We need an air-driven actuator that shuts the door over the wafer slot between a vacuum transfer chamber and a process chamber. Chamber builders and their service teams buy it, about 400 a year. It bolts under the chamber floor and drives the door along a line 45° to that floor. The floor has M6 holes in two rows 114 mm apart, at 0, 46.5, 97.5 and 144 mm. The line of travel crosses midway between the rows, 67 mm from the first holes, leaning towards the last. The floor seal runs on a 118 x 98 mm track centred 80 mm from the first holes. The door hangs on two 9.5 mm journals, 22 mm long and 112 mm apart, square to the rows. With the door open, their centre is 115 mm along the line from the floor, and the door's back is 20 mm further on.

I want at least 25 mm of travel and 2,200 N of closing force at 5 bar. Supply is 5 to 6.5 bar through G3/8 fittings, and it must survive 10 bar. Keep it under 6 kg and within 180 mm below the floor, measured on the line of travel. Nothing may rub in the vacuum, and wafer splinters mustn't reach the seal. Leakage must stay under 1e-9 mbar l/s for a million cycles. The door mustn't twist more than 1° either way, and fitters need 2° of tilt each way to square it, then lock it. If the door catches and one journal takes all the push, nothing should be damaged. The air side must be replaceable without venting the chamber. Fingers must be kept out, and standard clip-in magnetic switches must fit.

Cost matters, but a leak costs the customer far more, so aim for the upper middle of the market. We have turning, milling, grinding, sheet metal and welding in house, and the usual suppliers for castings, forgings, extrusions, mouldings, heat treatment, coatings and catalogue parts.

## Design

**How much piston the door needs**

2,200 N at 0.5 MPa needs 4,400 mm², a bore of at least 75 mm. A 63 mm bore gives only 3,117 mm² x 0.5 = 1,560 N. Two 63 mm pistons in tandem would push hard enough, but a second air room of about 60 mm takes the unit past 180 mm. I take one 80 mm piston: 5,027 mm² x 0.5 = 2,510 N, rising to 3,270 N at 6.5 bar and 5,030 N at 10 bar.

The hard case is a caught door that puts all the push on one journal. The journal's middle is 67 mm off the rod, so 3,270 N makes 219 Nm of bending. That moment sizes the stem and its guides.

**Getting the motion through the vacuum wall**

A rod sliding through a lip seal is short and cheap, but it rubs in the vacuum, which the brief rules out. An edge-welded bellows has no sliding face there. It is 45 mm outside and 30 mm inside, with 70 convolutions. The 30 mm stroke takes 30 / 70 = 0.43 mm from each. Its free length is 84 mm, so it is only ever compressed. The inside is at room pressure and breathes through a hole in the guide tube.

Two stainless sleeves shield it from splinters. The lower one stands still and the upper one moves with the door. They still overlap by 6 mm at full stroke, with 0.5 mm of radial gap.

**Two rods, not one**

One long rod would run in the piston's wear ring, the cylinder's bush and the bellows guide at once, and any misalignment would bind it. It would also tie the cylinder to the vacuum parts. So a 25 mm cylinder rod pushes on the shoulder of a separate 20 mm stem. The stem's 12 mm spigot sits in a 12.5 mm socket with a shoulder screw across it, which floats by about 0.2 mm and carries the opening pull. With the guard off, taking out that screw and four bolts frees the cylinder, while the bellows and the vacuum O-rings stay shut.

The stem is 42CrMo4, ground and hard chromed. In a one-ended jam it sees 219,000 Nmm / 776 mm³ = 280 MPa, against a yield of about 750. The cylinder rod carries little bending, so C45 is enough.

**Keeping the door, and the bellows, from twisting**

The first 48 mm of the stem above its spigot is milled to a 16 mm square, which slides in a square hole in the bronze guide tube. A bush at the tube's top guides the round part. Square and bush are about 52 mm apart between centres, so the jam loads each with about 4.2 kN. A 2.5 mm pin in the bracket sets the tube's direction. The tube comes out on the air side.

**The 45° bracket**

A straight mount on a separate wedge would add a second vacuum joint. Milling the bracket from solid would start with a block of about 161 x 128 x 111 mm, or 6 kg of aluminium, most of it cut to chips. At 400 a year a sand casting in A356 suits better. One casting carries the sloping flange, the level boss for the bellows and the pad for the cylinder. It asks for 1° of draft, fillets, and machining stock on the sealing faces. It is impregnated against pores.

The four cylinder bolts stand on a 77 mm square, so they run into the two side walls. Between the walls a cored pocket gives access to the coupling, and a bent 2 mm aluminium guard closes it to fingers.

**A short cylinder**

The body is an extrusion 98 mm square, plus a port rib on one side, and 92 mm long. One section carries the switch grooves and the rib. It is sawn, bored, hard anodised and honed. Its 8 mm floor is left in the metal, so the rear needs no cover or seal. The corners are cut back over 30 mm, so the bolt heads lie within the body's length.

A turned collar closes the front, held by a circlip. Its O-ring seals in the honed 80 mm bore and never enters the circlip groove. The piston is turned aluminium with a lip seal, a magnet for the switches and an acetal wear ring. Rubber bumpers stop it at both ends.

A bought compact cylinder is the obvious rival. Ours needs a socketed rod and a centring nose, so a bought one would be a special. I have not costed the two against each other.

**Squaring and locking the door**

The fork on the stem holds an 18 mm square axle on a 6 mm pivot pin. Two M8x1 screws, 14 mm either side of the pin, press on a hardened pad in the fork and are jammed with thin nuts. Their hexagons are reached from the side, behind the door. Once they are tight, nothing in the mount moves.

The axle is turned from 23 mm bar in 420 stainless, milled, hardened to 34 HRC and ground on the journals. The lock pad and lock screws are 440C, hardened to 58 HRC. The bellows is welded to fork and guide, so both must be weldable. The guide is 316. The fork carries the pad and is the stronger 17-4PH, aged to H1025 before the weld.

**Bought parts**

The bellows, bushes, seals, magnet, circlip, pins, nuts, cable saddles, label and all screws but the two lock screws are bought. O-rings facing the vacuum are fluoroelastomer and those in the cylinder are nitrile.

**Order of assembly**

1. Press the guide pin into the bracket and lay the O-ring on the boss.
2. Press and pin the stem in the fork. Weld the bellows to fork and guide in a jig that clocks them, then leak test.
3. Set this unit on the boss, slide the guide tube up from below and fit its four screws.
4. Build the cylinder, bolt it on, and fit the coupling screw and guard.
5. Fit the flange O-ring, lower sleeve, lock pad, upper sleeve, axle, pivot pin, lock screws and nuts.

**Check against the brief**

The model that follows doesn't have two changes asked for below yet, the guide's own screws and the locking pin, and both hold up its release.

- Travel of 25 mm: met, 30 mm between bumpers.
- 2,200 N at 5 bar: met if seal friction, to be measured, takes less than 2,510 - 2,200 = 310 N.
- Survives 10 bar: to be proof tested. With the load shared, each journal bends at 2,513 N x 11 mm / 84 mm³ = 330 MPa, against a yield of about 800 for 420 at 34 HRC.
- Under 6 kg: estimated at about 5 kg, to be weighed.
- 180 mm below the floor: met, 156 mm on the line of travel.
- 45°, floor holes, seal track, journals and G3/8: met as drawn, with the journals' centre 271 - 156 = 115 mm along the line.
- Door's back at 20 mm: met. The lock screws reach 18 mm, and just under 19 mm at full tilt.
- Nothing rubbing in the vacuum: no sliding face is left there once the door is locked, but the sleeves' gap has yet to pass the test below.
- Splinters: to be tested. The sleeves overlap and their gap opens towards the floor. A 52 mm bore in the upper sleeve would leave 1 mm, wider than a wafer is thick, so the bore is 51 mm, which leaves (51 - 50) / 2 = 0.5 mm. The test must also show that the sleeves never touch.
- Leakage and a million cycles: to be tested. The bellows maker must confirm rate and life.
- Twist within 1°: met at nominal sizes. The square gives 0.24°, the guide pin 0.09° and the pivot 0.25°, about 0.6° each way in all. The keyway's ±0.1 mm of width can add 0.17°, so the worst case has to be worked out.
- Tilt of 2° each way, lockable: met, 3.1°.
- No damage with all the push on one journal: to be tested. The stem holds at 280 MPa. The journal bends at 3,270 x 11 / 84 = 430 MPa and the axle, across a lock screw's hole, at 3,270 x 53 / 490 = 350 MPa, both below yield before notches. One lock screw then carries 3,270 x 67 / 14 = 15.6 kN. On the screw's 30 mm ball radius that presses the pad with about 3,400 MPa (Hertz), which would dent 420. Pad and screws are 440C at 58 HRC, and 3,400 MPa is below the 4,200 MPa that ISO 76 takes as the static limit for hardened ball bearings. Under the 5.5 mm pad the fork sees about 3 x 15,600 / (2π x 5.5²) = 246 MPa, and up to twice that, 490 MPa, because the screw stands near the pad's end. A fork of 316 yields at about 205 MPa and would be marked; 17-4PH yields at about 1,000 MPa. The pivot pin takes 15.6 - 3.3 = 12.3 kN, or 220 MPa in shear; its bending and the axle's notches must be worked out before release. A jam test must show no marks, and until it has, the door setting must be checked after a jam.
- Air side replaceable under vacuum: met for the cylinder, with the door on its seat. Missed for the guide tube and its bush, because the tube's four screws also clamp the bellows' O-ring. The guide needs screws of its own, so that those four hold only the tube; room for both sets has to be worked out, and a trial must show that the seated door and the bellows can hold the stem unharmed while the tube is out.
- Fingers: met at the coupling, where the guard leaves gaps under 4 mm. Missed at the open door, as told below.
- Switches: grooves and magnet are there; switching points are to be tested.
- Cost: not costed; that has to be done for 400 a year before release.

Some points stay open. There is no latch: without air, only about 110 N of atmosphere on the bellows holds the door shut. The buyer must say whether it has to stay sealed then; if so, a latch may have to be added. An open door is pushed towards closing by that force plus 3.5 N/mm x 30 mm = 105 N of bellows spring. In a vented chamber that spring can shut the door on a fitter's hand once the air is off. A locking pin must hold the open stem, even against 5,030 + 105 = 5,135 N if the air comes back at 10 bar; its place has to be worked out. The bumpers rely on glue, which the million cycles must prove. The casting is thick where boss meets flange, so the foundry needs chills there.

design.py (build123d, millimetres) builds the pieces and their assembly, and ends with product, the parts list, where each made piece names the folder of its shop programs. Its other words: bodies: what moves as one, the first standing still; joins: how the copies of a body hold; joints: a tree, each at 0 in the pose drawn; after: joints that move first; holds_by: the pair that keeps a setting, or hand, or load; flexible: thin and springy; stops: copies that meet at the end of a range; springs: their two ends; order: each copy with the way it comes from, and how far; show: about six seconds of the product at work; stands: false if it is held, hung or bolted down; mounted: what a wall, door or bench holds; comes_out: pulls right out; part_of: the larger machine; yearly: how many are made in a year; spec: the ratings, loads, sizes and flows of such a product; tolerances: datums, sizes and fits that matter, by piece. Part 1 of 2:

FILE: design.py
"""Pneumatic slit valve door actuator: 80 mm compact cylinder, 45 degree bracket, bellows feedthrough and door axle."""
from math import asin, cos, degrees, hypot, radians, sin, tan

from build123d import *


# Fits and threads
PLAY = 0.05  # off the shaft of a locating fit
ROD_PLAY = 0.08  # off rod and stem as ground; the chrome takes 0.04 of it
COAT_ROOM = 0.04  # in a bore that is hard anodised and honed
PRESS = 0.02  # over size on the stem's seat, under size for a dowel's hole
LEAD = 0.5  # lead-in and edge break
ROD_THREAD, ROD_PITCH, RELIEF_D, RELIEF_W = 14, 1.5, 11.6, 3  # M14x1.5 with thread lock
STROKE = 30
SIDE_PLAY = 0.1  # of a ring in its groove

# Cylinder body: the bolt square and ports are those of the standard 80 mm compact cylinder
BODY_W, BODY_H, BODY_CORNER_D = 98, 92, 132
WAIST_W, WAIST_LEN, LOBE_RAMP = 93, 56, 3.5
RAIL_W, RAIL_SLOT, RAIL_FLOOR = 8.4, 4.6, 46
SWITCH_X, SWITCH_D, SWITCH_MOUTH, SWITCH_SUNK = 21, 4.4, 3.2, 2.2
RIB_W, RIB_X = 26, 55
BOLT_SQUARE, BOLT_HOLE = 77, 11
CORNER_H, CORNER_R, CORNER_AT = 30, 20, 44.5
BORE, FLOOR = 80, 8
SEAT_D, SEAT_Z, MOUTH_D, LEAD_ANGLE = 82, 70, 83.6, 30
PLUG_D, PLUG_H = 79.9, 7  # the collar's end, whose O-ring seals in the bore and so passes clear of the circlip's groove
CONE_Z = SEAT_Z + PLUG_H + 1.6  # the cone below it leads the piston seal and that O-ring in, and stops the collar
CLIP_D, CLIP_Z, CLIP_T, CLIP_GROOVE = 85.5, 85, 2.5, 2.65  # DIN 472
PORT_D, PORT_PITCH, PORT_DRILL, PORT_TAP, PORT_DEPTH, PORT_FACE_D, PORT_SUNK = 16.66, 1.337, 15.25, 11, 13.1, 23, 0.4
PORT_Z, ORIFICE_Z, ORIFICE_D = (14, 62), (10.5, 66.5), 4
BOLT_D, BOLT_PITCH, BOLT_LEN, BOLT_HEAD, BOLT_KEY = 9.525, 1.5875, 76.2, 14.3, 7.94  # 3/8-16 UNC x 3 in, 12 Nm with thread lock
KNURLS, KNURL_DEPTH = 36, 0.25  # on the bolts' heads

# Piston and collar, assembled with lithium grease
PISTON_D, PISTON_H, PISTON_END_D, PISTON_END_H, REGISTER_H = 79.4, 29, 74, 3, 7
BUMPER_D, BUMPER_HOLE, BUMPER_T, BUMPER_SUNK, BUMPER_GAP = 60, 30, 3, 1.5, 6
SPANNER_PCD, SPANNER_D, SPANNER_DEPTH = 22, 4, 6
SEAL_GROOVE = (72, 5, 4.5)  # diameter, start, width
MAGNET_GROOVE = (72, 12, 5)
WEAR_GROOVE = (77, 19, 5)
WEAR_D, WEAR_SPLIT = 79.8, 2
PISTON_Z = FLOOR + BUMPER_T - BUMPER_SUNK
COLLAR_H, COLLAR_HOLE, NOSE_D, NOSE_H = CLIP_Z - SEAT_Z, 25.4, 42, 12
COLLAR_GROOVE = (76.7, 2.5, 2.7)
ROD_SEAL_GROOVE = (31, 3, 4.5)
SEAL_W, SEAL_LIP, SEAL_LAND, SEAL_NOTCH = 4, 0.25, 0.6, 1.2  # both lip seals
ROD_BUSH_D, ROD_BUSH_H = 28, 15  # ISO 3547
O_RINGS = {"Piston O-ring": (22, 1.5), "Collar O-ring": (76, 2), "Guide O-ring": (41, 2)}  # bore, cord

# Rod and stem: the stem's spigot floats in the rod's socket, so each runs in its own guides
ROD_D, STEM_D, COUPLING_Z, HUB_Z, STEM_TOP_Z = 25, 20, 120, 228, 252.5
ROD_Z = PISTON_Z + PISTON_H - REGISTER_H
ROD_LEN, STEM_LEN, STEM_SEAT = COUPLING_Z - ROD_Z, STEM_TOP_Z - COUPLING_Z, HUB_Z - COUPLING_Z
PISTON_STUD, GASKET_GROOVE = 20, (22.6, 1.8, 2)
ROD_END_D, ROD_END_LEN, SOCKET_D, SOCKET_DEPTH = 24, 18, 12.5, 20
SPIGOT_D, SPIGOT_LEN, SHOULDER_D, SQUARE, SQUARE_PLAY, SQUARE_LEN = 12, 18, 15.5, 16, 0.09, 48
CROSS_AT, CROSS_HOLE, CROSS_SEAT = 10, 6.4, 7  # under the rod's end; in the spigot; beyond the axis
CROSS_D, CROSS_LEN, CROSS_THREAD, CROSS_PITCH, CROSS_STUD = 6, 20, 5, 0.8, 9.5  # shoulder screw ISO 7379
STEM_PIN_D, STEM_PIN_LEN, STEM_PIN_Z = 6, 26, 241

# Bracket: built on its flange, whose face is z = 0; UPRIGHT gives the product's frame
SLOPE, FACE_Z, DRAFT = 45, 156, 1
ON_SLOPE = Location((0, 0, FACE_Z), (0, -SLOPE, 0))
UPRIGHT = ON_SLOPE.inverse()
FLANGE_L, FLANGE_W, FLANGE_T, FLANGE_X, FLANGE_R, FLANGE_EDGE = 156, 128, 14, 5, 4, 0.8
SCALLOPS, SCALLOP_T, SCALLOP_R = ((-49.5, 35), (0, 37.5), (49.5, 35)), 9, 3.5  # middle, length
MOUNT_X, MOUNT_Y, MOUNT_D, SPOT_D, SPOT_DEPTH = (-72, -25.5, 25.5, 72), 57, 6.6, 11, 1.5
TRACK_X, TRACK_L, TRACK_W, TRACK_R = 13, 118, 98, 7  # centre line of the O-ring
TRACK_GROOVE, TRACK_DEPTH, TRACK_CORD = 3.6, 2, 2.62
NOTCH_X, NOTCH_Y, NOTCH_W = 23, -51.5, 3
PAD_X0, PAD_X1, WALL_W, WALL_EDGE, CAST_R = -46.5, 47.5, 98, 1.5, 3
LUG_X, LUG_Z0, LUG_Z1, LUG_R, NECK_R = 65.5, 123.5, 136, 8, 10
BOSS_X, BOSS_W, BOSS_Z, BOSS_R, BOSS_FOOT, BOSS_H, SLEEVE_SPOT = -28.5, 58, 178, 11, 4, 32.5, 52
POCKET_W, POCKET_Z, POCKET_R = 60, 104, 5
WELL_D, WELL_Z, PILOT_H = 41.5, 166, 7
BOLT_DRILL, BOLT_TAP, BOLT_DEPTH = 8, 16.6, 19.1

# Guard that keeps fingers from the moving coupling
GUARD_W, GUARD_T, GUARD_Z, GUARD_LEG, GUARD_LIP, GUARD_R, GUARD_CORNER = 56, 2, 93, 54, 24, 3, 3
GUARD_HOLE, GUARD_HOLES = 3.4, ((5, -15), (5, 15))
ON_GUARD = Plane((PAD_X1 + GUARD_T, 0, GUARD_Z), x_dir=(0, 0, 1), z_dir=(-1, 0, 0)).location

# Feedthrough
FOOT_D, FOOT_H, GUIDE_D, GUIDE_T, LIP_H = 49, 1, 47.5, 13, 3
TUBE_D, TUBE_H, TUBE_BORE, VENT_D, VENT_Z = 26, 60, 21, 3, 31
TUBE_FLANGE_D, TUBE_FLANGE_T, SQUARE_R = 40.5, 10, 2
GUIDE_BUSH_D, GUIDE_BUSH_H = 23, 25  # ISO 3547
FACE_GROOVE = (39.6, 45, 1.5)  # inside, outside, depth; the ring lies on the outer wall
GUIDE_PCD, GUIDE_SCREW, GUIDE_HOLE, GUIDE_SCREW_LEN = 33.5, 4, 4.5, 30
GUIDE_DRILL, GUIDE_TAP, GUIDE_DEPTH = 3.3, 9.2, 10.5
GUIDE_PIN_D, GUIDE_PIN_LEN = 2.5, 16  # in a reamed hole, 1.5 d from the tube's bore
GUIDE_PIN_Z = BOSS_Z - LEAD - GUIDE_PIN_LEN
KEYWAY_W, KEYWAY_LEN, KEYWAY_DEPTH = GUIDE_PIN_D + PLAY, WELL_Z - GUIDE_PIN_Z, 5.2  # in the rim of the tube's flange
BELLOWS_D, BELLOWS_HOLE, BELLOWS_END, CONVOLUTIONS, FOIL = 45, 30, 1.5, 70, 0.2
BELLOWS_RATE = 3.5  # N/mm; it would squirm at 0.27 MPa, and carries 0.1
BELLOWS_Z, PLATE_Z = BOSS_Z + GUIDE_T + LIP_H, 248
BELLOWS_FREE = PLATE_Z - BELLOWS_Z + STROKE  # so it is only ever compressed, by 0.43 a convolution

# Sleeves: each slips on, and has one screw at the back
LOWER_D, SLIT_W, SLIT_H, SLIT_ANGLE, RIM_BREAK = 50, 0.6, 6, 45, 0.3
LOWER_H, SLEEVE_PLAY = 68, 0.1
UPPER_D, UPPER_Z, UPPER_H, CONE_H, RIM_D = 55, 211, 49.5, 7, 37.5
UPPER_BORE, ROOF_T, ROOF_HOLE, PLATE_D, PLATE_SEAT_H = 51, 5.5, 36.4, 46, 6.5
SLEEVE_SCREW, SLEEVE_HOLE, SLEEVE_DRILL, SLEEVE_TAP, SLEEVE_DEPTH = 3, 3.4, 2.5, 5, 6.5
LOWER_SCREW_Z, LOWER_SCREW_LEN, UPPER_SCREW_Z, UPPER_SCREW_LEN = 185, 5, 251.5, 4

# Door mount
FORK_D, FORK_W, FORK_PLAY, FORK_FLOOR_Z, FORK_TOP_Z = 36, 32, 0.1, 261, 280
FINGER_W, FINGER_TOP_Z = 16, 279  # the narrow finger
PLATE_TOP_Z = UPPER_Z + UPPER_H - ROOF_T
HUB_D, PLATE_LIP = 28, 2
PIVOT_Z, PIVOT_D, PIVOT_LEN = 271, 6, 32
PIN_SCREW_D, PIN_SCREW_LEN = 4, 6
LOCK_D, LOCK_PITCH, LOCK_LEN, LOCK_AT = 8, 1, 28, (-14, 14)  # M8x1, through the axle onto the lock pad, one against the other
LOCK_END_D, LOCK_END_LEN, LOCK_BALL_R, LOCK_KEY = 6.5, 3.5, 30, 5.5  # a ball end below, and above a hexagon that the nut passes over
LOCK_NUT_KEY, LOCK_NUT_H = 13, 4  # ISO 4035
LOCK_PAD_W, LOCK_PAD_T = 17.7, 5.5  # fills the foot of the fork's slot, inside the upper sleeve's rim
LOCK_PAD_Z = FORK_FLOOR_Z - LOCK_PAD_T
AXLE_W, AXLE_D, AXLE_LEN, JOURNAL_D, JOURNAL_LEN, JOURNAL_R = 18, 23, 112, 9.5, 22, 1.5
FLOOR_EDGE = hypot(FORK_D / 2, PIVOT_Z - FORK_FLOOR_Z)  # from the pivot; the axle swings until it meets this edge of the lock pad
SWING = degrees(asin((PIVOT_Z - FORK_FLOOR_Z) / FLOOR_EDGE) - asin(AXLE_W / 2 / FLOOR_EDGE))

# Cable tie saddles and label
SADDLE_L, SADDLE_W, SADDLE_H, SADDLE_FLOOR, SADDLE_WELL, SADDLE_HOLE = 16, 10, 7, 2, 6.8, 3.4
CRADLE_Z, CRADLE_BOTTOM, CRADLE_TOP, TUNNEL_W, TUNNEL_H = 4, 7, 12, 5.2, 2.2
SADDLE_X, SADDLE_Z, LUG_SADDLE_Y, LUG_SADDLE_Z = 11, 104, 39.5, 130
SADDLE_SCREW, SADDLE_SCREW_LEN, SADDLE_DRILL, SADDLE_TAP, SADDLE_DEPTH = 3, 8, 2.5, 7, 9
BUTTON_HEAD = (5.7, 1.65, 2, 1.3)  # ISO 7380 M3: diameter, height, key, rounding
LABEL_W, LABEL_H, LABEL_Z, LABEL_T = 15, 26, 64, 0.15

UP = (Align.CENTER, Align.CENTER, Align.MIN)
CUT = Mode.SUBTRACT
BOLTS = [(i * BOLT_SQUARE / 2, j * BOLT_SQUARE / 2) for i, j in ((-1, -1), (1, -1), (1, 1), (-1, 1))]
MOUNTS = [(FLANGE_X + x, side * MOUNT_Y) for side in (-1, 1) for x in MOUNT_X[::-side]]
GUIDE_SCREWS = [(GUIDE_PCD / 2 * cos(radians(a)), GUIDE_PCD / 2 * sin(radians(a))) for a in (45, 135, 225, 315)]
GUIDE_PIN_AT = (-GUIDE_PCD / 2, 0)
SPANNER_HOLES = [(side * SPANNER_PCD / 2, 0) for side in (-1, 1)]
SIDE_SEAT = (UPRIGHT * Pos(SADDLE_X, 0, SADDLE_Z)).position
SADDLE_SEATS = [  # on the bracket, z out of the metal
    Pos(SIDE_SEAT.X, -WALL_W / 2 - SIDE_SEAT.Z * tan(radians(DRAFT)), SIDE_SEAT.Z) * Rot(90 + DRAFT, 0, 0) * Rot(0, 0, 90),
    *[UPRIGHT * Location((LUG_X, side * LUG_SADDLE_Y, LUG_SADDLE_Z), (0, 90, 0)) for side in (-1, 1)],
]
GUARD_SEATS = [UPRIGHT * ON_GUARD * Location((x, y, GUARD_T), (180, 0, 0)) for x, y in GUARD_HOLES]


def disc(d, z0, z1, mode=Mode.ADD):
    """A round feature on the z axis."""
    with Locations((0, 0, z0)):
        Cylinder(d / 2, z1 - z0, align=UP, mode=mode)


def lead_length(small, large):
    return (large - small) / 2 / tan(radians(LEAD_ANGLE))


def lead_in(small, large, z, mode=Mode.ADD):
    """A cone that widens upward to large at z."""
    with Locations((0, 0, z)):
        Cone(small / 2, large / 2, lead_length(small, large), align=(Align.CENTER, Align.CENTER, Align.MAX), mode=mode)


def ring(outer, inner, z0, z1):
    with BuildPart() as part:
        disc(outer, z0, z1)
        disc(inner, z0, z1, CUT)
    return part.part


def groove(size, land):
    """A groove (diameter, start, width) in a shaft of diameter land."""
    d, start, width = size
    add(ring(land + 1, d, start, start + width), mode=CUT)


def rims(part, *places):
    """The round edges about the z axis at each (diameter, z)."""
    return [e for e in part.edges().filter_by(GeomType.CIRCLE) for d, z in places if abs(2 * e.radius - d) < 1e-3 and (e.arc_center - Vector(0, 0, z)).length < 1e-3]


def tapped(d, thread, drill, depth):
    """A blind tapped hole at each current location."""
    Hole(d / 2, thread)
    Hole(drill / 2, depth)


def behind(d, z):
    """The place on the back of a round of diameter d, z out of the metal."""
    return Location((0, d / 2, z), (-90, 0, 0))


def body_section():
    with BuildSketch() as section:
        Rectangle(BODY_W, BODY_W)
        Circle(BODY_CORNER_D / 2, mode=Mode.INTERSECT)
        waist, ramp = WAIST_W / 2, WAIST_LEN / 2 + LOBE_RAMP
        with PolarLocations(0, 4):
            Polygon((waist, WAIST_LEN / 2), (waist, -WAIST_LEN / 2), (BODY_W / 2, -ramp), (BODY_W / 2, ramp), align=None, mode=CUT)
        with PolarLocations(BODY_W / 2, 3, start_angle=90, angular_range=270):  # switch rails
            Rectangle(BODY_W / 2 - RAIL_FLOOR, RAIL_W, align=(Align.MAX, Align.CENTER))
            Rectangle(BODY_W / 2 - RAIL_FLOOR, RAIL_SLOT, align=(Align.MAX, Align.CENTER), mode=CUT)
        Rectangle(RIB_X, RIB_W, align=(Align.MIN, Align.CENTER))  # port rib
        with PolarLocations(waist - SWITCH_SUNK, 4), Locations((0, SWITCH_X), (0, -SWITCH_X)):  # switch grooves
            Circle(SWITCH_D / 2, mode=CUT)
            Rectangle(SWITCH_D, SWITCH_MOUTH, align=(Align.MIN, Align.CENTER), mode=CUT)
        fillet([v for v in section.vertices() if hypot(v.X, v.Y) < BODY_CORNER_D / 2 - 1 and max(abs(v.X), abs(v.Y)) > RAIL_FLOOR - 0.1], 0.4)
    return section.sketch


def make_cylinder_body():
    with BuildPart() as part:
        extrude(body_section(), BODY_H)
        disc(BORE + COAT_ROOM, FLOOR, BODY_H, CUT)
        disc(SEAT_D + COAT_ROOM, CONE_Z, BODY_H, CUT)
        disc(CLIP_D, CLIP_Z, CLIP_Z + CLIP_GROOVE, CUT)
        lead_in(BORE, SEAT_D + COAT_ROOM, CONE_Z, CUT)
        lead_in(SEAT_D, MOUTH_D, BODY_H, CUT)
        with Locations(*BOLTS):
            Hole(BOLT_HOLE / 2)
        with BuildSketch():  # corners cut back for the bolt heads
            with GridLocations(2 * (CORNER_AT + CORNER_R), 2 * (CORNER_AT + CORNER_R), 2, 2):
                RectangleRounded(4 * CORNER_R, 4 * CORNER_R, CORNER_R)
        extrude(amount=CORNER_H, mode=CUT)
        with Locations(Plane.YZ.offset(RIB_X)):
            with Locations(*[(0, z) for z in PORT_Z]):
                tapped(PORT_D, PORT_TAP, PORT_DRILL, PORT_DEPTH)
                Hole(PORT_FACE_D / 2, PORT_SUNK)
            with Locations(*[(0, z) for z in ORIFICE_Z]):
                Hole(ORIFICE_D / 2, RIB_X - BORE / 2 + 1)
    return part.part


def make_piston():
    with BuildPart() as part:
        disc(PISTON_END_D, 0, PISTON_H)
        disc(PISTON_D, PISTON_END_H, PISTON_H - PISTON_END_H)
        for size in (SEAL_GROOVE, MAGNET_GROOVE, WEAR_GROOVE):
            groove(size, PISTON_D)
        disc(BUMPER_D, 0, BUMPER_SUNK, CUT)
        disc(BUMPER_D, PISTON_H - BUMPER_SUNK, PISTON_H, CUT)
        disc(ROD_D, PISTON_H - REGISTER_H, PISTON_H, CUT)
        disc(ROD_THREAD, 0, PISTON_H, CUT)
        chamfer(rims(part, (PISTON_END_D, 0), (PISTON_END_D, PISTON_H), (ROD_D, PISTON_H - BUMPER_SUNK)), LEAD)
        with Locations(*SPANNER_HOLES):  # for a pin spanner
            disc(SPANNER_D, 0, BUMPER_SUNK + SPANNER_DEPTH, CUT)
    return part.part


def split_ring(outer, inner, height, gap):
    with BuildPart() as part:
        add(ring(outer, inner, 0, height))
        Box(outer, gap, height, align=(Align.MIN, Align.CENTER, Align.MIN), mode=CUT)
    return part.part


def make_wear_ring():
    d, _, width = WEAR_GROOVE
    return split_ring(WEAR_D, d, width - 2 * SIDE_PLAY, WEAR_SPLIT)


def make_bumper():
    """Its gap lets the air reach the whole piston at the end stop."""
    return split_ring(BUMPER_D - 2 * SIDE_PLAY, BUMPER_HOLE, BUMPER_T, BUMPER_GAP)


def make_collar():
    top = COLLAR_H + NOSE_H
    with BuildPart() as part:
        lead = PLUG_H + lead_length(PLUG_D, SEAT_D - PLAY)
        disc(PLUG_D, 0, PLUG_H)
        lead_in(PLUG_D, SEAT_D - PLAY, lead)
        disc(SEAT_D - PLAY, lead, COLLAR_H)
        disc(NOSE_D - PLAY, COLLAR_H, top)
        groove(COLLAR_GROOVE, SEAT_D)
        disc(COLLAR_HOLE, 0, top, CUT)
        disc(ROD_BUSH_D, top - ROD_BUSH_H, top, CUT)
        d, start, width = ROD_SEAL_GROOVE
        disc(d, start, start + width, CUT)
        chamfer(rims(part, (PLUG_D, 0), (SEAT_D - PLAY, COLLAR_H), (NOSE_D - PLAY, top), (ROD_BUSH_D, top)), LEAD)
    return part.part


def make_rod():
    rod, end_z = ROD_D - ROD_PLAY, ROD_LEN - ROD_END_LEN
    with BuildPart() as part:
        disc(ROD_THREAD, -PISTON_STUD, 0)
        disc(rod, 0, end_z)
        disc(ROD_END_D, end_z, ROD_LEN)  # thinner, so that the cross hole spares the seal
        chamfer(rims(part, (ROD_THREAD, -PISTON_STUD), (ROD_END_D, ROD_LEN)), 1)
        chamfer(rims(part, (rod, 0)), LEAD)
        with Locations((0, 0, end_z)):
            Cone(rod / 2, ROD_END_D / 2, lead_length(ROD_END_D, rod), align=UP)
        disc(SOCKET_D, ROD_LEN - SOCKET_DEPTH, ROD_LEN, CUT)
        groove((RELIEF_D, -RELIEF_W, RELIEF_W), ROD_THREAD)
        groove(GASKET_GROOVE, ROD_D)
        with Locations(Plane.YZ * Pos(0, ROD_LEN - CROSS_AT)):
            disc(CROSS_D, -CROSS_SEAT, ROD_D, CUT)
            disc(CROSS_THREAD, -ROD_D, 0, CUT)
    return part.part


def make_stem():
    stem = STEM_D - ROD_PLAY
    with BuildPart() as part:
        lead = lead_length(SHOULDER_D, stem)
        disc(SPIGOT_D, -SPIGOT_LEN, 0)
        lead_in(SHOULDER_D, stem, lead)
        disc(stem, lead, STEM_SEAT)
        disc(STEM_D + PRESS, STEM_SEAT, STEM_LEN)
        chamfer(rims(part, (SPIGOT_D, -SPIGOT_LEN), (STEM_D + PRESS, STEM_LEN)), 1)
        disc(VENT_D, STEM_PIN_Z - COUPLING_Z, STEM_LEN, CUT)  # lets the air out as it is pressed into the fork
        with BuildSketch():  # the square slides in the guide tube and keeps the door from turning
            Circle(STEM_D)
            Rectangle(SQUARE - SQUARE_PLAY, SQUARE - SQUARE_PLAY, mode=CUT)
        extrude(amount=SQUARE_LEN, mode=CUT)
        for d, z in ((CROSS_HOLE, -CROSS_AT), (STEM_PIN_D, STEM_PIN_Z - COUPLING_Z)):
            with Locations(Plane.YZ * Pos(0, z)):
                Hole(d / 2)
    return part.part


def below_face(x, depth):
    """The product's z at x, so far under the flange's face."""
    return FACE_Z + x * tan(radians(SLOPE)) - depth / cos(radians(SLOPE))


def upright(edge):
    """The middle of an edge of the bracket, in the product's frame."""
    return (ON_SLOPE * Pos(edge.center())).position

def bracket_boss(stock):
    """The flange with its boss, whose top is level in the product and stands so much higher."""
    with BuildPart() as post:
        with Locations(UPRIGHT * Pos(BOSS_X, 0, POCKET_Z)):
            Box(FLANGE_L / 2, BOSS_W, FLANGE_L, align=(Align.MIN, Align.CENTER, Align.MIN))
        draft(post.faces().filter_by(Axis.Y), Plane.XY, DRAFT)
        fillet([e for e in post.edges() if e.length > FLANGE_W and upright(e).X < 0], BOSS_R)
        split(bisect_by=Plane.XY.offset(-1))
    with BuildPart() as part:
        with BuildSketch():
            with Locations((FLANGE_X, 0)):
                RectangleRounded(FLANGE_L, FLANGE_W, FLANGE_R)
        extrude(amount=-FLANGE_T, taper=DRAFT)
        add(post.part)
        foot = part.faces().filter_by(Plane.XY).sort_by(Axis.Z)[-1].inner_wires()[0].edges()
        fillet(foot.sort_by(Axis.X)[:-1], BOSS_FOOT)
        with BuildPart(mode=CUT):
            with Locations(UPRIGHT * Pos(0, 0, BOSS_Z + stock)):
                Box(FLANGE_L, FLANGE_W, FLANGE_L, align=UP)
            split(bisect_by=Plane.XY)
        split(bisect_by=Plane.XY.offset(BOSS_H + stock), keep=Keep.BOTTOM)
    return part.part

def bracket_blank(stock=0):
    """The casting's outside, drawn square to the flange, with stock on the pad and the boss."""
    lean = tan(radians(SLOPE + DRAFT))
    neck_x = (LUG_Z1 + LUG_X * lean - below_face(0, FLANGE_T)) / (1 + lean)
    neck = (neck_x, below_face(neck_x, FLANGE_T))
    with BuildPart() as walls:
        with BuildSketch(Plane(UPRIGHT * Plane.XZ.location)) as side:
            Polygon((PAD_X0, BODY_H - stock), (PAD_X1, BODY_H - stock), (PAD_X1, LUG_Z0), (LUG_X, LUG_Z0), (LUG_X, LUG_Z1), neck,
                    *[(x, below_face(x, depth)) for x, depth in ((PAD_X1, FLANGE_T), (PAD_X1, CAST_R), (PAD_X0, CAST_R))], align=None)
            fillet(side.vertices().sort_by_distance(neck)[0], NECK_R)
            fillet(side.vertices().sort_by_distance((PAD_X1, LUG_Z0))[0], LUG_R)
        extrude(amount=WALL_W / 2, both=True)
        draft(walls.faces().filter_by(Axis.Y), Plane.XY, -DRAFT)
        sides = walls.faces().sort_by(Axis.Y)
        fillet([e for f in (sides[0], sides[-1]) for e in f.edges() if e.center().Z < -FLANGE_T - 1 and upright(e).X > neck_x], WALL_EDGE)
    with BuildPart() as part:
        add(bracket_boss(stock))
        for x, length in SCALLOPS:
            for side in (-1, 1):
                with BuildPart(mode=CUT) as scallop:
                    with BuildSketch(Plane.XY.offset(-SCALLOP_T)):
                        with Locations((FLANGE_X + x, side * (WALL_W / 2 - SCALLOP_T * tan(radians(DRAFT)) + FLANGE_T))):
                            Rectangle(length, 2 * FLANGE_T)
                    extrude(amount=-FLANGE_T, taper=-DRAFT)
                    fillet(scallop.edges(), SCALLOP_R)
        add(walls.part)
    return part.part


def bracket_pocket():
    """The cored room between the side walls, open toward the lugs."""
    reach = LUG_X + 10
    with BuildPart() as part:
        with BuildSketch(Plane(UPRIGHT * Plane.XZ.location)) as side:
            Polygon((POCKET_Z - below_face(0, FLANGE_T), POCKET_Z), (reach, POCKET_Z), (reach, below_face(reach, FLANGE_T)), align=None)
            fillet(side.vertices().sort_by(Axis.X)[0], POCKET_R)
        extrude(amount=POCKET_W / 2, both=True)
        fillet([e for f in part.faces().filter_by(Axis.Y) for e in f.edges() if upright(e).X < reach - 1], CAST_R)
    return part.part


def track(width):
    """A band along the flange O-ring's centre line."""
    with BuildSketch() as band:
        with Locations((TRACK_X, 0)):
            RectangleRounded(TRACK_L + width, TRACK_W + width, TRACK_R + width / 2)
            RectangleRounded(TRACK_L - width, TRACK_W - width, TRACK_R - width / 2, mode=CUT)
    return band.sketch


def make_bracket():
    with BuildPart() as part:
        add(bracket_blank())
        add(bracket_pocket(), mode=CUT)
        chamfer(part.faces().filter_by(Plane.XY).sort_by(SortBy.AREA)[-1].outer_wire().edges(), FLANGE_EDGE)
        extrude(track(TRACK_GROOVE), -TRACK_DEPTH, mode=CUT)
        with Locations(*MOUNTS):
            Hole(MOUNT_D / 2, FLANGE_T + CAST_R)
            with Locations(Location((0, 0, SPOT_DEPTH - FLANGE_T), (180, 0, 0))):
                Cylinder(SPOT_D / 2, CAST_R, align=UP, mode=CUT)
        with Locations(UPRIGHT):
            disc(NOSE_D, BODY_H, BODY_H + PILOT_H, CUT)
            disc(WELL_D, BODY_H, WELL_Z, CUT)
            disc(TUBE_D, WELL_Z, BOSS_Z, CUT)
            with Locations((0, 0, WELL_Z)):  # clears the radius at the guide tube's shoulder
                Cone(TUBE_D / 2 + LEAD, TUBE_D / 2, LEAD, align=UP, mode=CUT)
            disc(SLEEVE_SPOT, BOSS_Z, BOSS_Z + 10, CUT)
            inner, outer, depth = FACE_GROOVE
            add(ring(outer, inner, BOSS_Z - depth, BOSS_Z), mode=CUT)
            with Locations(*GUIDE_SCREWS):
                disc(GUIDE_HOLE, WELL_Z, BOSS_Z, CUT)
            with Locations(GUIDE_PIN_AT):
                disc(GUIDE_PIN_D - PRESS, WELL_Z, BOSS_Z, CUT)
            with Locations(*BOLTS):
                disc(BOLT_D, BODY_H, BODY_H + BOLT_TAP, CUT)
                disc(BOLT_DRILL, BODY_H, BODY_H + BOLT_DEPTH, CUT)
        with BuildSketch(UPRIGHT * Pos(0, 0, BOSS_Z)):  # leak-test notch from the edge to the groove
            with Locations((NOTCH_X, -FLANGE_W / 2)):
                SlotCenterToCenter(FLANGE_W + 2 * NOTCH_Y, NOTCH_W, rotation=90)
        extrude(amount=10, mode=CUT)
        with Locations(*SADDLE_SEATS, *GUARD_SEATS):
            tapped(SADDLE_SCREW, SADDLE_TAP, SADDLE_DRILL, SADDLE_DEPTH)
    return part.part


def make_guard():
    with BuildPart() as part:
        with BuildLine(Plane.XZ) as line:
            FilletPolyline((0, 0), (GUARD_LEG, 0), (GUARD_LEG + GUARD_LIP * cos(radians(SLOPE)), GUARD_LIP * sin(radians(SLOPE))), radius=GUARD_R + GUARD_T)
        with BuildSketch(Plane.YZ):
            Rectangle(GUARD_W, GUARD_T, align=(Align.CENTER, Align.MIN))
        sweep(path=line.wire())
        short = [e for e in part.edges().filter_by(GeomType.LINE) if abs(e.length - GUARD_T) < 1e-3]
        fillet(ShapeList(short).sort_by(Axis.X)[:2] + ShapeList(short).sort_by(Axis.X)[-2:], GUARD_CORNER)
        with Locations(*GUARD_HOLES):
            Hole(GUARD_HOLE / 2)
    return part.part


def make_guide():
    seat = GUIDE_D - SLEEVE_PLAY
    with BuildPart() as part:
        disc(FOOT_D, 0, FOOT_H)
        disc(seat, FOOT_H, GUIDE_T)
        disc(BELLOWS_D, GUIDE_T, GUIDE_T + LIP_H)  # weld lip
        Hole(TUBE_D / 2)
        chamfer(rims(part, (seat, GUIDE_T), (TUBE_D, 0)), LEAD)
        with Locations(*GUIDE_SCREWS):
            disc(GUIDE_SCREW, 0, GUIDE_TAP, CUT)
            disc(GUIDE_DRILL, 0, GUIDE_DEPTH, CUT)
        with Locations(behind(seat, LOWER_SCREW_Z - BOSS_Z)):
            tapped(SLEEVE_SCREW, SLEEVE_TAP, SLEEVE_DRILL, SLEEVE_DEPTH)
    return part.part


def make_guide_tube():
    """Both guides of the stem in one piece, which comes out on the air side; the square is greased with PFPE."""
    with BuildPart() as part:
        disc(TUBE_FLANGE_D, -TUBE_FLANGE_T, 0)
        disc(TUBE_D - PLAY, 0, TUBE_H)
        disc(TUBE_BORE, 0, TUBE_H, CUT)
        disc(GUIDE_BUSH_D, TUBE_H - GUIDE_BUSH_H, TUBE_H, CUT)
        chamfer(rims(part, (TUBE_D - PLAY, TUBE_H), (GUIDE_BUSH_D, TUBE_H)), LEAD)
        with BuildSketch():
            RectangleRounded(SQUARE, SQUARE, SQUARE_R)
            with Locations(*GUIDE_SCREWS):
                Circle(GUIDE_HOLE / 2)
        extrude(amount=-TUBE_FLANGE_T, mode=CUT)
        with BuildSketch(Plane.YZ.offset(-TUBE_FLANGE_D / 2)):  # the guide pin in this keyway sets the door's direction; its blind end keeps the pin in
            SlotCenterToCenter(2 * KEYWAY_LEN, KEYWAY_W, rotation=90)
        extrude(amount=KEYWAY_DEPTH, mode=CUT)
        with Locations(Rot(0, 0, 90) * behind(TUBE_D, VENT_Z)):  # the bellows breathes through here
            Hole(VENT_D / 2, TUBE_D / 4)
    return part.part


def make_lower_sleeve():
    with BuildPart() as part:
        add(ring(LOWER_D, GUIDE_D, 0, LOWER_H))
        chamfer(part.edges().filter_by(GeomType.CIRCLE), RIM_BREAK)
        with PolarLocations(LOWER_D / 2, 4):
            Box(6, SLIT_W, SLIT_H, align=UP, mode=CUT)
        with Locations(Rot(0, 0, -SLIT_ANGLE) * behind(LOWER_D, LOWER_SCREW_Z - BOSS_Z - FOOT_H)):
            Hole(SLEEVE_HOLE / 2, LOWER_D / 4)
    return part.part


def make_upper_sleeve():
    roof = UPPER_H - ROOF_T
    with BuildPart() as part:
        with BuildSketch(Plane.XZ):
            Polygon((0, 0), (UPPER_D / 2, 0), (UPPER_D / 2, UPPER_H - CONE_H), (RIM_D / 2, UPPER_H), (0, UPPER_H), align=None)
        revolve(axis=Axis.Z)
        for d, z in ((UPPER_BORE, roof - PLATE_SEAT_H), (PLATE_D, roof), (ROOF_HOLE, UPPER_H)):
            disc(d, 0, z, CUT)
        chamfer(rims(part, (UPPER_D, 0), (UPPER_BORE, 0), (PLATE_D, roof - PLATE_SEAT_H)), RIM_BREAK)
        with Locations(behind(UPPER_D, UPPER_SCREW_Z - UPPER_Z)):
            Hole(SLEEVE_SCREW / 2, UPPER_D / 4)
    return part.part


def make_fork():
    plate, plate_top, floor, top = (z - HUB_Z for z in (PLATE_Z, PLATE_TOP_Z, FORK_FLOOR_Z, FORK_TOP_Z))
    with BuildPart() as part:
        disc(HUB_D, 0, plate)
        disc(BELLOWS_D, plate, plate + PLATE_LIP)  # weld lip
        disc(PLATE_D - PLAY, plate + PLATE_LIP, plate_top)
        disc(FORK_D, plate_top, top)
        disc(STEM_D, 0, STEM_TOP_Z - HUB_Z, CUT)
        chamfer(rims(part, (HUB_D, 0), (STEM_D, 0), (PLATE_D - PLAY, plate_top)), LEAD)
        with BuildSketch(Plane.XY.offset(floor)):  # all but the two fingers
            Circle(FORK_D)
            with Locations((-AXLE_W / 2 - FORK_PLAY, 0)):
                Rectangle((FORK_W - AXLE_W) / 2 - FORK_PLAY, FORK_D, align=(Align.MAX, Align.CENTER), mode=CUT)
            with Locations((AXLE_W / 2 + FORK_PLAY, 0)):
                Rectangle((FORK_W - AXLE_W) / 2 - FORK_PLAY, FINGER_W, align=(Align.MIN, Align.CENTER), mode=CUT)
        extrude(amount=top - floor, mode=CUT)
        with Locations((0, 0, LOCK_PAD_Z - HUB_Z)):  # seat for the lock pad
            Box(AXLE_W + 2 * FORK_PLAY, FORK_D, LOCK_PAD_T, align=UP, mode=CUT)
        with Locations((0, 0, FINGER_TOP_Z - HUB_Z)):
            Box(FORK_D, FORK_D, FORK_D, align=(Align.MIN, Align.CENTER, Align.MIN), mode=CUT)
        for d, z in ((PIVOT_D + PLAY, PIVOT_Z), (STEM_PIN_D, STEM_PIN_Z)):
            with Locations(Plane.YZ * Pos(0, z - HUB_Z)):
                Hole(d / 2)
    return part.part


def make_axle():
    end = AXLE_LEN / 2 + JOURNAL_LEN
    with BuildPart() as part:
        disc(AXLE_D, -AXLE_LEN / 2, AXLE_LEN / 2)
        disc(JOURNAL_D, -end, end)
        chamfer(rims(part, *[(d, side * z) for side in (-1, 1) for d, z in ((AXLE_D, AXLE_LEN / 2), (JOURNAL_D, end))]), LEAD)
        fillet(rims(part, (JOURNAL_D, -AXLE_LEN / 2), (JOURNAL_D, AXLE_LEN / 2)), JOURNAL_R)
        Box(AXLE_W, AXLE_W, 2 * end, mode=Mode.INTERSECT)
        with Locations(Plane.YZ):
            Hole((PIVOT_D + PLAY) / 2)
        with Locations(behind(AXLE_W, 0)):
            Hole(PIN_SCREW_D / 2, AXLE_W / 2)
        with Locations(*[behind(AXLE_W, z) for z in LOCK_AT]):
            Hole(LOCK_D / 2, AXLE_W)
    return part.part


def make_lock_pad():
    """Hardened; it spreads the load of each ball end over the softer fork."""
    with BuildPart() as part:
        with BuildSketch():
            Circle(FORK_D / 2)
            Rectangle(LOCK_PAD_W, FORK_D, mode=Mode.INTERSECT)
        extrude(amount=LOCK_PAD_T)
    return part.part


def make_lock_screw():
    """Its hardened ball end stays off its rim at any swing, and its thread has no run-out."""
    neck = LOCK_LEN - LOCK_END_LEN
    with BuildPart() as part:
        with BuildSketch(Plane.XZ):
            with Locations((0, LOCK_BALL_R)):
                Circle(LOCK_BALL_R)
            Rectangle(LOCK_END_D / 2, LOCK_END_LEN, align=(Align.MIN, Align.MIN), mode=Mode.INTERSECT)
        revolve(axis=Axis.Z)
        disc(LOCK_D, LOCK_END_LEN, neck)
        chamfer(rims(part, (LOCK_D, LOCK_END_LEN), (LOCK_D, neck)), 0.7 * LOCK_PITCH)
        with BuildSketch(Plane.XY.offset(neck)):
            RegularPolygon(LOCK_KEY / 2, 6, major_radius=False)
        extrude(amount=LOCK_END_LEN)
    return part.part


# Bought pieces
def make_bellows_ring():
    return ring(BELLOWS_D, BELLOWS_D - 6, 0, BELLOWS_END)


def make_bellows():
    """Its rippled diaphragms are drawn as plain cones."""
    step = (PLATE_Z - BELLOWS_Z - 2 * BELLOWS_END) / (2 * CONVOLUTIONS)
    wall = (BELLOWS_D - BELLOWS_HOLE) / 2 * FOIL / (step + FOIL)  # along the radius
    folds = [((BELLOWS_D / 2 - wall, BELLOWS_HOLE / 2)[k % 2], BELLOWS_END + k * step) for k in range(2 * CONVOLUTIONS + 1)]
    with BuildPart() as part:
        with BuildSketch(Plane.XZ):
            Polygon(*[(r + wall, z) for r, z in folds], *folds[::-1], align=None)
        revolve(axis=Axis.Z)
        add(make_bellows_ring())
    return part.part


def make_o_ring(name):
    bore, cord = O_RINGS[name]
    with BuildPart() as part:
        Torus((bore + cord) / 2, cord / 2)
    return part.part


def make_lip_seal(inner, outer, both_ways):
    """A moulded ring with two lips toward -z, or toward both sides; the lips are drawn free."""
    r0, r1, z = inner / 2 - SEAL_LIP, outer / 2 + SEAL_LIP, SEAL_W / 2
    lips = [(r0 + 2 * SEAL_LIP, 0), (r0, -z), (r0 + SEAL_LAND, -z), ((r0 + r1) / 2, SEAL_NOTCH - z), (r1 - SEAL_LAND, -z), (r1, -z), (r1 - 2 * SEAL_LIP, 0)]
    back = [(r, -h) for r, h in lips[-2:0:-1]] if both_ways else [(r, z) for r, _ in (lips[-1], lips[0])]
    with BuildPart() as part:
        with BuildSketch(Plane.XZ):
            Polygon(*lips, *back, align=None)
        revolve(axis=Axis.Z)
    return part.part


def make_bush(outer, bore, length):
    """A wrapped bush or a spring pin, without its seam."""
    with BuildPart() as part:
        add(ring(outer, bore, 0, length))
        chamfer(part.edges().filter_by(GeomType.CIRCLE), RIM_BREAK)
    return part.part


def make_flange_o_ring():
    hug = TRACK_GROOVE - TRACK_CORD + 0.1  # stretched onto the groove's inner wall
    with BuildPart() as part:
        with BuildSketch(mode=Mode.PRIVATE) as line:
            RectangleRounded(TRACK_L - hug, TRACK_W - hug, TRACK_R - hug / 2)
        with BuildSketch(Plane.XZ):
            with Locations(((TRACK_L - hug) / 2, 0)):
                Circle(TRACK_CORD / 2)
        sweep(path=line.wire())
    return part.part


def make_magnet():
    d, _, width = MAGNET_GROOVE
    return split_ring(PISTON_D - 1, d, width - 2 * SIDE_PLAY, WEAR_SPLIT)


def make_circlip():
    with BuildPart() as part:
        with BuildSketch():
            Circle(CLIP_D / 2)
            with Locations((1.5, 0)):
                Circle(CLIP_D / 2 - 5.5, mode=CUT)
            with PolarLocations(CLIP_D / 2 - 4.5, 2, start_angle=-18, angular_range=72):
                Circle(4)
                Circle(1.5, mode=CUT)
            Polygon((0, 0), (CLIP_D, -CLIP_D * tan(radians(13))), (CLIP_D, CLIP_D * tan(radians(13))), align=None, mode=CUT)
        extrude(amount=CLIP_T)
    return part.part


def make_screw(d, length, head_d, head_h, key, round_r):
    """A socket screw, from under its head."""
    with BuildPart() as part:
        disc(d, -length, 0)
        disc(head_d, 0, head_h)
        chamfer(rims(part, (d, -length)), d / 12)
        fillet(rims(part, (head_d, head_h)), round_r)
        with BuildSketch(Plane.XY.offset(head_h)):
            RegularPolygon(key / 2, 6, major_radius=False)
        extrude(amount=-0.55 * head_h, mode=CUT)
    return part.part


def make_through_bolt():
    with BuildPart() as part:
        add(make_screw(BOLT_D, BOLT_LEN, BOLT_HEAD, BOLT_D, BOLT_KEY, 1))
        with BuildSketch(Plane.XY.offset(1)), PolarLocations(BOLT_HEAD / 2, KNURLS):
            RegularPolygon(KNURL_DEPTH, 4)
        extrude(amount=BOLT_D, mode=CUT)
    return part.part


def make_coupling_screw():
    with BuildPart() as part:
        add(make_screw(CROSS_THREAD, CROSS_LEN + CROSS_STUD, 10, 4.5, 3, 0.4))
        disc(CROSS_D - PLAY, -CROSS_LEN, 0)
    return part.part


def make_lock_nut():
    with BuildPart() as part:
        with BuildSketch():
            RegularPolygon(LOCK_NUT_KEY / 2, 6, major_radius=False)
        extrude(amount=LOCK_NUT_H)
        Hole(LOCK_D / 2)
    return part.part


def make_set_screw(d, length):
    with BuildPart() as part:
        disc(d, -length, 0)
        chamfer(rims(part, (d, -length)), d / 8)
        with BuildSketch():
            RegularPolygon(d / 4, 6, major_radius=False)
        extrude(amount=-d / 2, mode=CUT)
    return part.part


def make_dowel(d, length):
    with BuildPart() as part:
        disc(d, 0, length)
        chamfer(part.edges().filter_by(GeomType.CIRCLE), d / 10)
    return part.part


def make_saddle():
    with BuildPart() as part:
        Box(SADDLE_L, SADDLE_W, SADDLE_H, align=UP)
        fillet(part.edges().filter_by(Axis.Z), 1)
        with BuildSketch(Plane.XZ):  # cradle for the cable
            Polygon((-CRADLE_BOTTOM / 2, CRADLE_Z), (CRADLE_BOTTOM / 2, CRADLE_Z), (CRADLE_TOP / 2, SADDLE_H), (-CRADLE_TOP / 2, SADDLE_H), align=None)
        extrude(amount=SADDLE_W, both=True, mode=CUT)
        with Locations((0, 0, SADDLE_FLOOR)):  # tunnel for the tie
            Box(SADDLE_L, TUNNEL_W, TUNNEL_H, align=UP, mode=CUT)
        disc(SADDLE_WELL, SADDLE_FLOOR, SADDLE_H, CUT)
        Hole(SADDLE_HOLE / 2)
    return part.part

def make_label():
    with BuildPart() as part:
        with BuildSketch():
            for skin, mode in ((LABEL_T, Mode.ADD), (0, CUT)):
                with BuildSketch(mode=mode):
                    Rectangle(BODY_W + 2 * skin, BODY_W + 2 * skin)
                    Circle(BODY_CORNER_D / 2 + skin, mode=Mode.INTERSECT)
        extrude(amount=LABEL_H, both=True)
        with BuildSketch(Plane((0, 0, 0), x_dir=(1, 1, 0), z_dir=(1, -1, 0))):
            RectangleRounded(LABEL_W, LABEL_H, 1.5)
        extrude(amount=BODY_CORNER_D, mode=Mode.INTERSECT)
    return part.part


def middle(z, size):
    """The place of a seal in the groove (diameter, start, width) of a piece that stands at z."""
    return Location((0, 0, z + size[1] + size[2] / 2))


if __name__ == "__main__":
    bumper, saddle, bolt, lock_screw, lock_nut = make_bumper(), make_saddle(), make_through_bolt(), make_lock_screw(), make_lock_nut()
    guide_screw = make_screw(GUIDE_SCREW, GUIDE_SCREW_LEN, 7, 4, 3, 0.4)
    saddle_screw = make_screw(SADDLE_SCREW, SADDLE_SCREW_LEN, *BUTTON_HEAD)

    assembly = Compound(children=[
        Location((0, 0, 0)) * make_cylinder_body(),  # Cylinder body-1
        Location((0, 0, PISTON_Z)) * make_piston(),  # Piston-1
        middle(PISTON_Z, SEAL_GROOVE) * make_lip_seal(SEAL_GROOVE[0], BORE, True),  # Piston seal-1
        Location((0, 0, PISTON_Z + MAGNET_GROOVE[1] + SIDE_PLAY)) * make_magnet(),  # Magnet-1
        Location((0, 0, PISTON_Z + WEAR_GROOVE[1] + SIDE_PLAY)) * make_wear_ring(),  # Wear ring-1
        *[Location((0, 0, z)) * bumper for z in (FLOOR, PISTON_Z + PISTON_H - BUMPER_SUNK)],  # Bumper
        Location((0, 0, ROD_Z)) * make_rod(),  # Rod-1
        middle(ROD_Z, GASKET_GROOVE) * make_o_ring("Piston O-ring"),  # Piston O-ring-1
        Location((0, 0, SEAT_Z)) * make_collar(),  # Collar-1
        middle(SEAT_Z, COLLAR_GROOVE) * make_o_ring("Collar O-ring"),  # Collar O-ring-1
        middle(SEAT_Z, ROD_SEAL_GROOVE) * make_lip_seal(ROD_D, ROD_SEAL_GROOVE[0], False),  # Rod seal-1
        Location((0, 0, CLIP_Z + NOSE_H - ROD_BUSH_H)) * make_bush(ROD_BUSH_D, ROD_D, ROD_BUSH_H),  # Rod bush-1
        Location((0, 0, CLIP_Z)) * make_circlip(),  # Circlip-1
        *[Location((x, y, CORNER_H), (180, 0, 0)) * bolt for x, y in BOLTS],  # Through bolt
        Location((0, 0, LABEL_Z)) * make_label(),  # Label-1
        ON_SLOPE * make_bracket(),  # Bracket-1
        ON_SLOPE * Pos(TRACK_X, 0, TRACK_CORD / 2 - TRACK_DEPTH) * make_flange_o_ring(),  # Flange O-ring-1
        *[ON_SLOPE * seat * saddle for seat in SADDLE_SEATS],  # Cable saddle
        *[ON_SLOPE * seat * Pos(0, 0, SADDLE_FLOOR) * saddle_screw for seat in SADDLE_SEATS],  # Saddle screw
        ON_GUARD * make_guard(),  # Guard-1
        *[ON_SLOPE * seat * Pos(0, 0, GUARD_T) * saddle_screw for seat in GUARD_SEATS],  # Guard screw
        Location((0, 0, COUPLING_Z)) * make_stem(),  # Stem-1
        Location((CROSS_LEN - CROSS_SEAT, 0, COUPLING_Z - CROSS_AT), (0, 90, 0)) * make_coupling_screw(),  # Coupling screw-1
        Location((-STEM_PIN_LEN / 2, 0, STEM_PIN_Z), (0, 90, 0)) * make_bush(STEM_PIN_D, 0.6 * STEM_PIN_D, STEM_PIN_LEN),  # Stem pin-1
        Location((*GUIDE_PIN_AT, GUIDE_PIN_Z)) * make_dowel(GUIDE_PIN_D, GUIDE_PIN_LEN),  # Guide pin-1
        Location((0, 0, BOSS_Z)) * make_guide(),  # Guide-1
        Location((0, 0, WELL_Z)) * make_guide_tube(),  # Guide tube-1
        Location((0, 0, WELL_Z + TUBE_H - GUIDE_BUSH_H)) * make_bush(GUIDE_BUSH_D, STEM_D, GUIDE_BUSH_H),  # Guide bush-1
        Location((0, 0, BOSS_Z - FACE_GROOVE[2] / 2)) * make_o_ring("Guide O-ring"),  # Guide O-ring-1
        *[Location((x, y, WELL_Z - TUBE_FLANGE_T), (180, 0, 0)) * guide_screw for x, y in GUIDE_SCREWS],  # Guide screw
        Location((0, 0, BELLOWS_Z)) * make_bellows(),  # Bellows-1
        Location((0, 0, PLATE_Z - BELLOWS_END)) * make_bellows_ring(),  # Bellows ring-1
        Location((0, 0, BOSS_Z + FOOT_H), (0, 0, SLIT_ANGLE)) * make_lower_sleeve(),  # Lower sleeve-1
        behind(LOWER_D, LOWER_SCREW_Z) * make_screw(SLEEVE_SCREW, LOWER_SCREW_LEN, *BUTTON_HEAD),  # Lower sleeve screw-1
        Location((0, 0, UPPER_Z)) * make_upper_sleeve(),  # Upper sleeve-1
        behind(PLATE_D - PLAY + 2 * UPPER_SCREW_LEN, UPPER_SCREW_Z) * make_set_screw(SLEEVE_SCREW, UPPER_SCREW_LEN),  # Upper sleeve screw-1
        Location((0, 0, HUB_Z)) * make_fork(),  # Fork-1
        Location((0, 0, LOCK_PAD_Z)) * make_lock_pad(),  # Lock pad-1
        Location((0, 0, PIVOT_Z), (90, 0, 0)) * make_axle(),  # Axle-1
        Location((LEAD - PIVOT_LEN / 2, 0, PIVOT_Z), (0, 90, 0)) * make_dowel(PIVOT_D, PIVOT_LEN),  # Pivot pin-1
        Location((0, 0, PIVOT_Z + PIVOT_D / 2 + PIN_SCREW_LEN)) * make_set_screw(PIN_SCREW_D, PIN_SCREW_LEN),  # Pin screw-1
        *[Location((0, y, FORK_FLOOR_Z)) * lock_screw for y in LOCK_AT],  # Lock screw
        *[Location((0, y, PIVOT_Z + AXLE_W / 2)) * lock_nut for y in LOCK_AT],  # Lock nut
    ])


def copies(name, count):
    return [f"{name}-{k + 1}" for k in range(count)]


def put(names, way=None, travel=None, **more):
    """A step of the assembly."""
    step = {"put": names if isinstance(names, list) else [names], **more}
    return {**step, "from": list(way), "travel": travel} if way else step


def fits(*rounds, more=(), frame=Location()):
    """Close bands about the rod's axis: (diameter, z, band, Ra if it seals or runs)."""
    return {"general": "ISO 2768-mK",
            "features": [{"at": point(frame, -d / 2, 0, z), "size": band, **({"ra": ra[0]} if ra else {})} for d, z, band, *ra in rounds] + list(more)}


def point(frame, *at):
    return list((frame * Pos(*at)).position)


def flats(width, z, place, sides=((1, 0), (-1, 0), (0, 1), (0, -1))):
    return [{"at": [x * width / 2, y * width / 2, z], "place": place} for x, y in sides]


def in_groove(size, band):
    d, start, width = size
    return d, start + width / 2, band, 0.8


def bush(bore, outer, length):
    return {"bought": f"PTFE-lined wrapped bush ISO 3547 {bore}x{outer}x{length}", "material": "phosphor bronze", "finish": "bronze"}


def dowel(d, length):
    return {"bought": f"hardened dowel pin ISO 8734 {d}x{length} C1", "material": "stainless steel 420", "finish": "stainless steel"}


def thread(male, d, pitch, start, end):
    return {"male": male, "d": d, "pitch": pitch, "from": list(start), "to": list(end)}


ABOVE, BELOW, RIGHT, BACK = (0, 0, 1), (0, 0, -1), (1, 0, 0), (0, 1, 0)
OFF_FLANGE = (-sin(radians(SLOPE)), 0, cos(radians(SLOPE)))
OFF_WALL = (ON_SLOPE * SADDLE_SEATS[0]).z_axis.direction
CHEEKS, SEAL_R = ((1, 0), (-1, 0)), sum(FACE_GROOVE[:2]) / 4
NITRILE = {"material": "rubber NBR", "finish": "black rubber"}
FLUORO = {"material": "rubber FKM", "finish": "black rubber"}
STAINLESS = "#a39c8c stainless steel"
VACUUM_SCREW = {"material": "stainless steel 316", "finish": "silver"}  # plated against galling
BELLOWS = {"bought": f"edge-welded bellows {BELLOWS_HOLE} x {BELLOWS_D}, {CONVOLUTIONS} convolutions of {FOIL} AM350, free length {BELLOWS_FREE}, {BELLOWS_RATE} N/mm, 316L weld rings",
           "material": "stainless steel 316", "finish": "stainless steel"}
SLACK, TIGHT = ({f"lock {k}": turn for k in (1, 2)} for turn in (540, 0))
NUTS_SLACK, NUTS_TIGHT = ({f"nut {k}": turn for k in (1, 2)} for turn in (90, 0))
LOCKS = list(zip((1, 2), ("near", "far"), LOCK_AT))

product = {
    "name": "Pneumatic slit valve door actuator",
    "yearly": 400,
    "part_of": "wafer transfer chamber",
    "stands": False,
    "mounted": ["Bracket-1"],
    "pieces": {
        "Cylinder body": {"folder": "cylinder_body", "material": "aluminium 6063-T6", "finish": "#96968a anodised aluminium"},
        "Piston": {"folder": "piston", "material": "aluminium 6061-T6", "finish": "anodised aluminium",
                   "threads": [thread(False, ROD_THREAD, ROD_PITCH, (0, 0, BUMPER_SUNK), (0, 0, PISTON_H - REGISTER_H))]},
        "Wear ring": {"folder": "wear_ring", "material": "acetal (POM)", "finish": "white plastic", "flexible": True},
        "Bumper": {"folder": "bumper", **NITRILE},
        "Rod": {"folder": "rod", "material": "steel C45", "finish": "chrome",
                "threads": [thread(True, ROD_THREAD, ROD_PITCH, (0, 0, -RELIEF_W), (0, 0, -PISTON_STUD))]},
        "Stem": {"folder": "stem", "material": "alloy steel 42CrMo4", "finish": "chrome"},
        "Collar": {"folder": "collar", "material": "aluminium 6061-T6", "finish": "anodised aluminium"},
        "Rod bush": bush(ROD_D, ROD_BUSH_D, ROD_BUSH_H),
        "Bracket": {"folder": "bracket", "material": "aluminium A356", "finish": "aluminium"},
        "Guide tube": {"folder": "guide_tube", "material": "phosphor bronze", "finish": "bronze"},
        "Guard": {"folder": "guard", "material": "aluminium 5052-H32", "finish": "aluminium"},
        "Guide": {"folder": "guide", "material": "stainless steel 316", "finish": STAINLESS},
        "Guide bush": bush(STEM_D, GUIDE_BUSH_D, GUIDE_BUSH_H),
        "Lower sleeve": {"folder": "lower_sleeve", "material": "stainless steel 304", "finish": STAINLESS},
        "Upper sleeve": {"folder": "upper_sleeve", "material": "stainless steel 304", "finish": STAINLESS},
        "Fork": {"folder": "fork", "material": "stainless steel 17-4PH", "finish": STAINLESS},
        "Axle": {"folder": "axle", "material": "stainless steel 420", "finish": STAINLESS,
                 "threads": [thread(False, LOCK_D, LOCK_PITCH, (0, AXLE_W / 2, z), (0, -AXLE_W / 2, z)) for z in LOCK_AT]},
        "Lock pad": {"folder": "lock_pad", "material": "stainless steel 440C", "finish": STAINLESS},
        "Lock screw": {"folder": "lock_screw", "material": "stainless steel 440C", "finish": "silver",  # 3 Nm; a spanner reaches it from the side, behind the door
                       "threads": [thread(True, LOCK_D, LOCK_PITCH, (0, 0, LOCK_END_LEN), (0, 0, LOCK_LEN - LOCK_END_LEN))]},
        "Bellows": {**BELLOWS, "flexible": True},
        "Bellows ring": BELLOWS,  # the unit's moving end
        **{name: {"bought": f"ORING {bore}x{cord}", **(FLUORO if name == "Guide O-ring" else NITRILE)} for name, (bore, cord) in O_RINGS.items()},
        "Piston seal": {"bought": f"double-acting pneumatic piston lip seal {BORE} x {SEAL_GROOVE[0]} x {SEAL_W}", **NITRILE},
        "Rod seal": {"bought": f"pneumatic U-cup rod seal {ROD_D} x {ROD_SEAL_GROOVE[0]} x {SEAL_W}", **NITRILE},
        "Flange O-ring": {"bought": "O-ring AS568-159, 126.7 x 2.62", **FLUORO},
        "Magnet": {"bought": "split rubber-bonded ferrite piston magnet ring, 80 mm bore", "material": "rubber NBR", "finish": "dark grey rubber", "grams": 13},  # mostly ferrite
        "Circlip": {"bought": "internal circlip DIN 472 82x2.5", "material": "spring steel", "finish": "blackened steel", "flexible": True},
        "Through bolt": {"bought": "socket cap screw 3/8-16 UNC x 3 in", "material": "alloy steel 42CrMo4", "finish": "#4d483c steel",
                         "threads": [thread(True, BOLT_D, BOLT_PITCH, (0, 0, 32 - BOLT_LEN), (0, 0, -BOLT_LEN))]},
        "Guide screw": {"bought": f"ISO4762 M{GUIDE_SCREW}x{GUIDE_SCREW_LEN}", "finish": "stainless steel"},  # 2 Nm with thread lock
        "Guide pin": dowel(GUIDE_PIN_D, GUIDE_PIN_LEN),
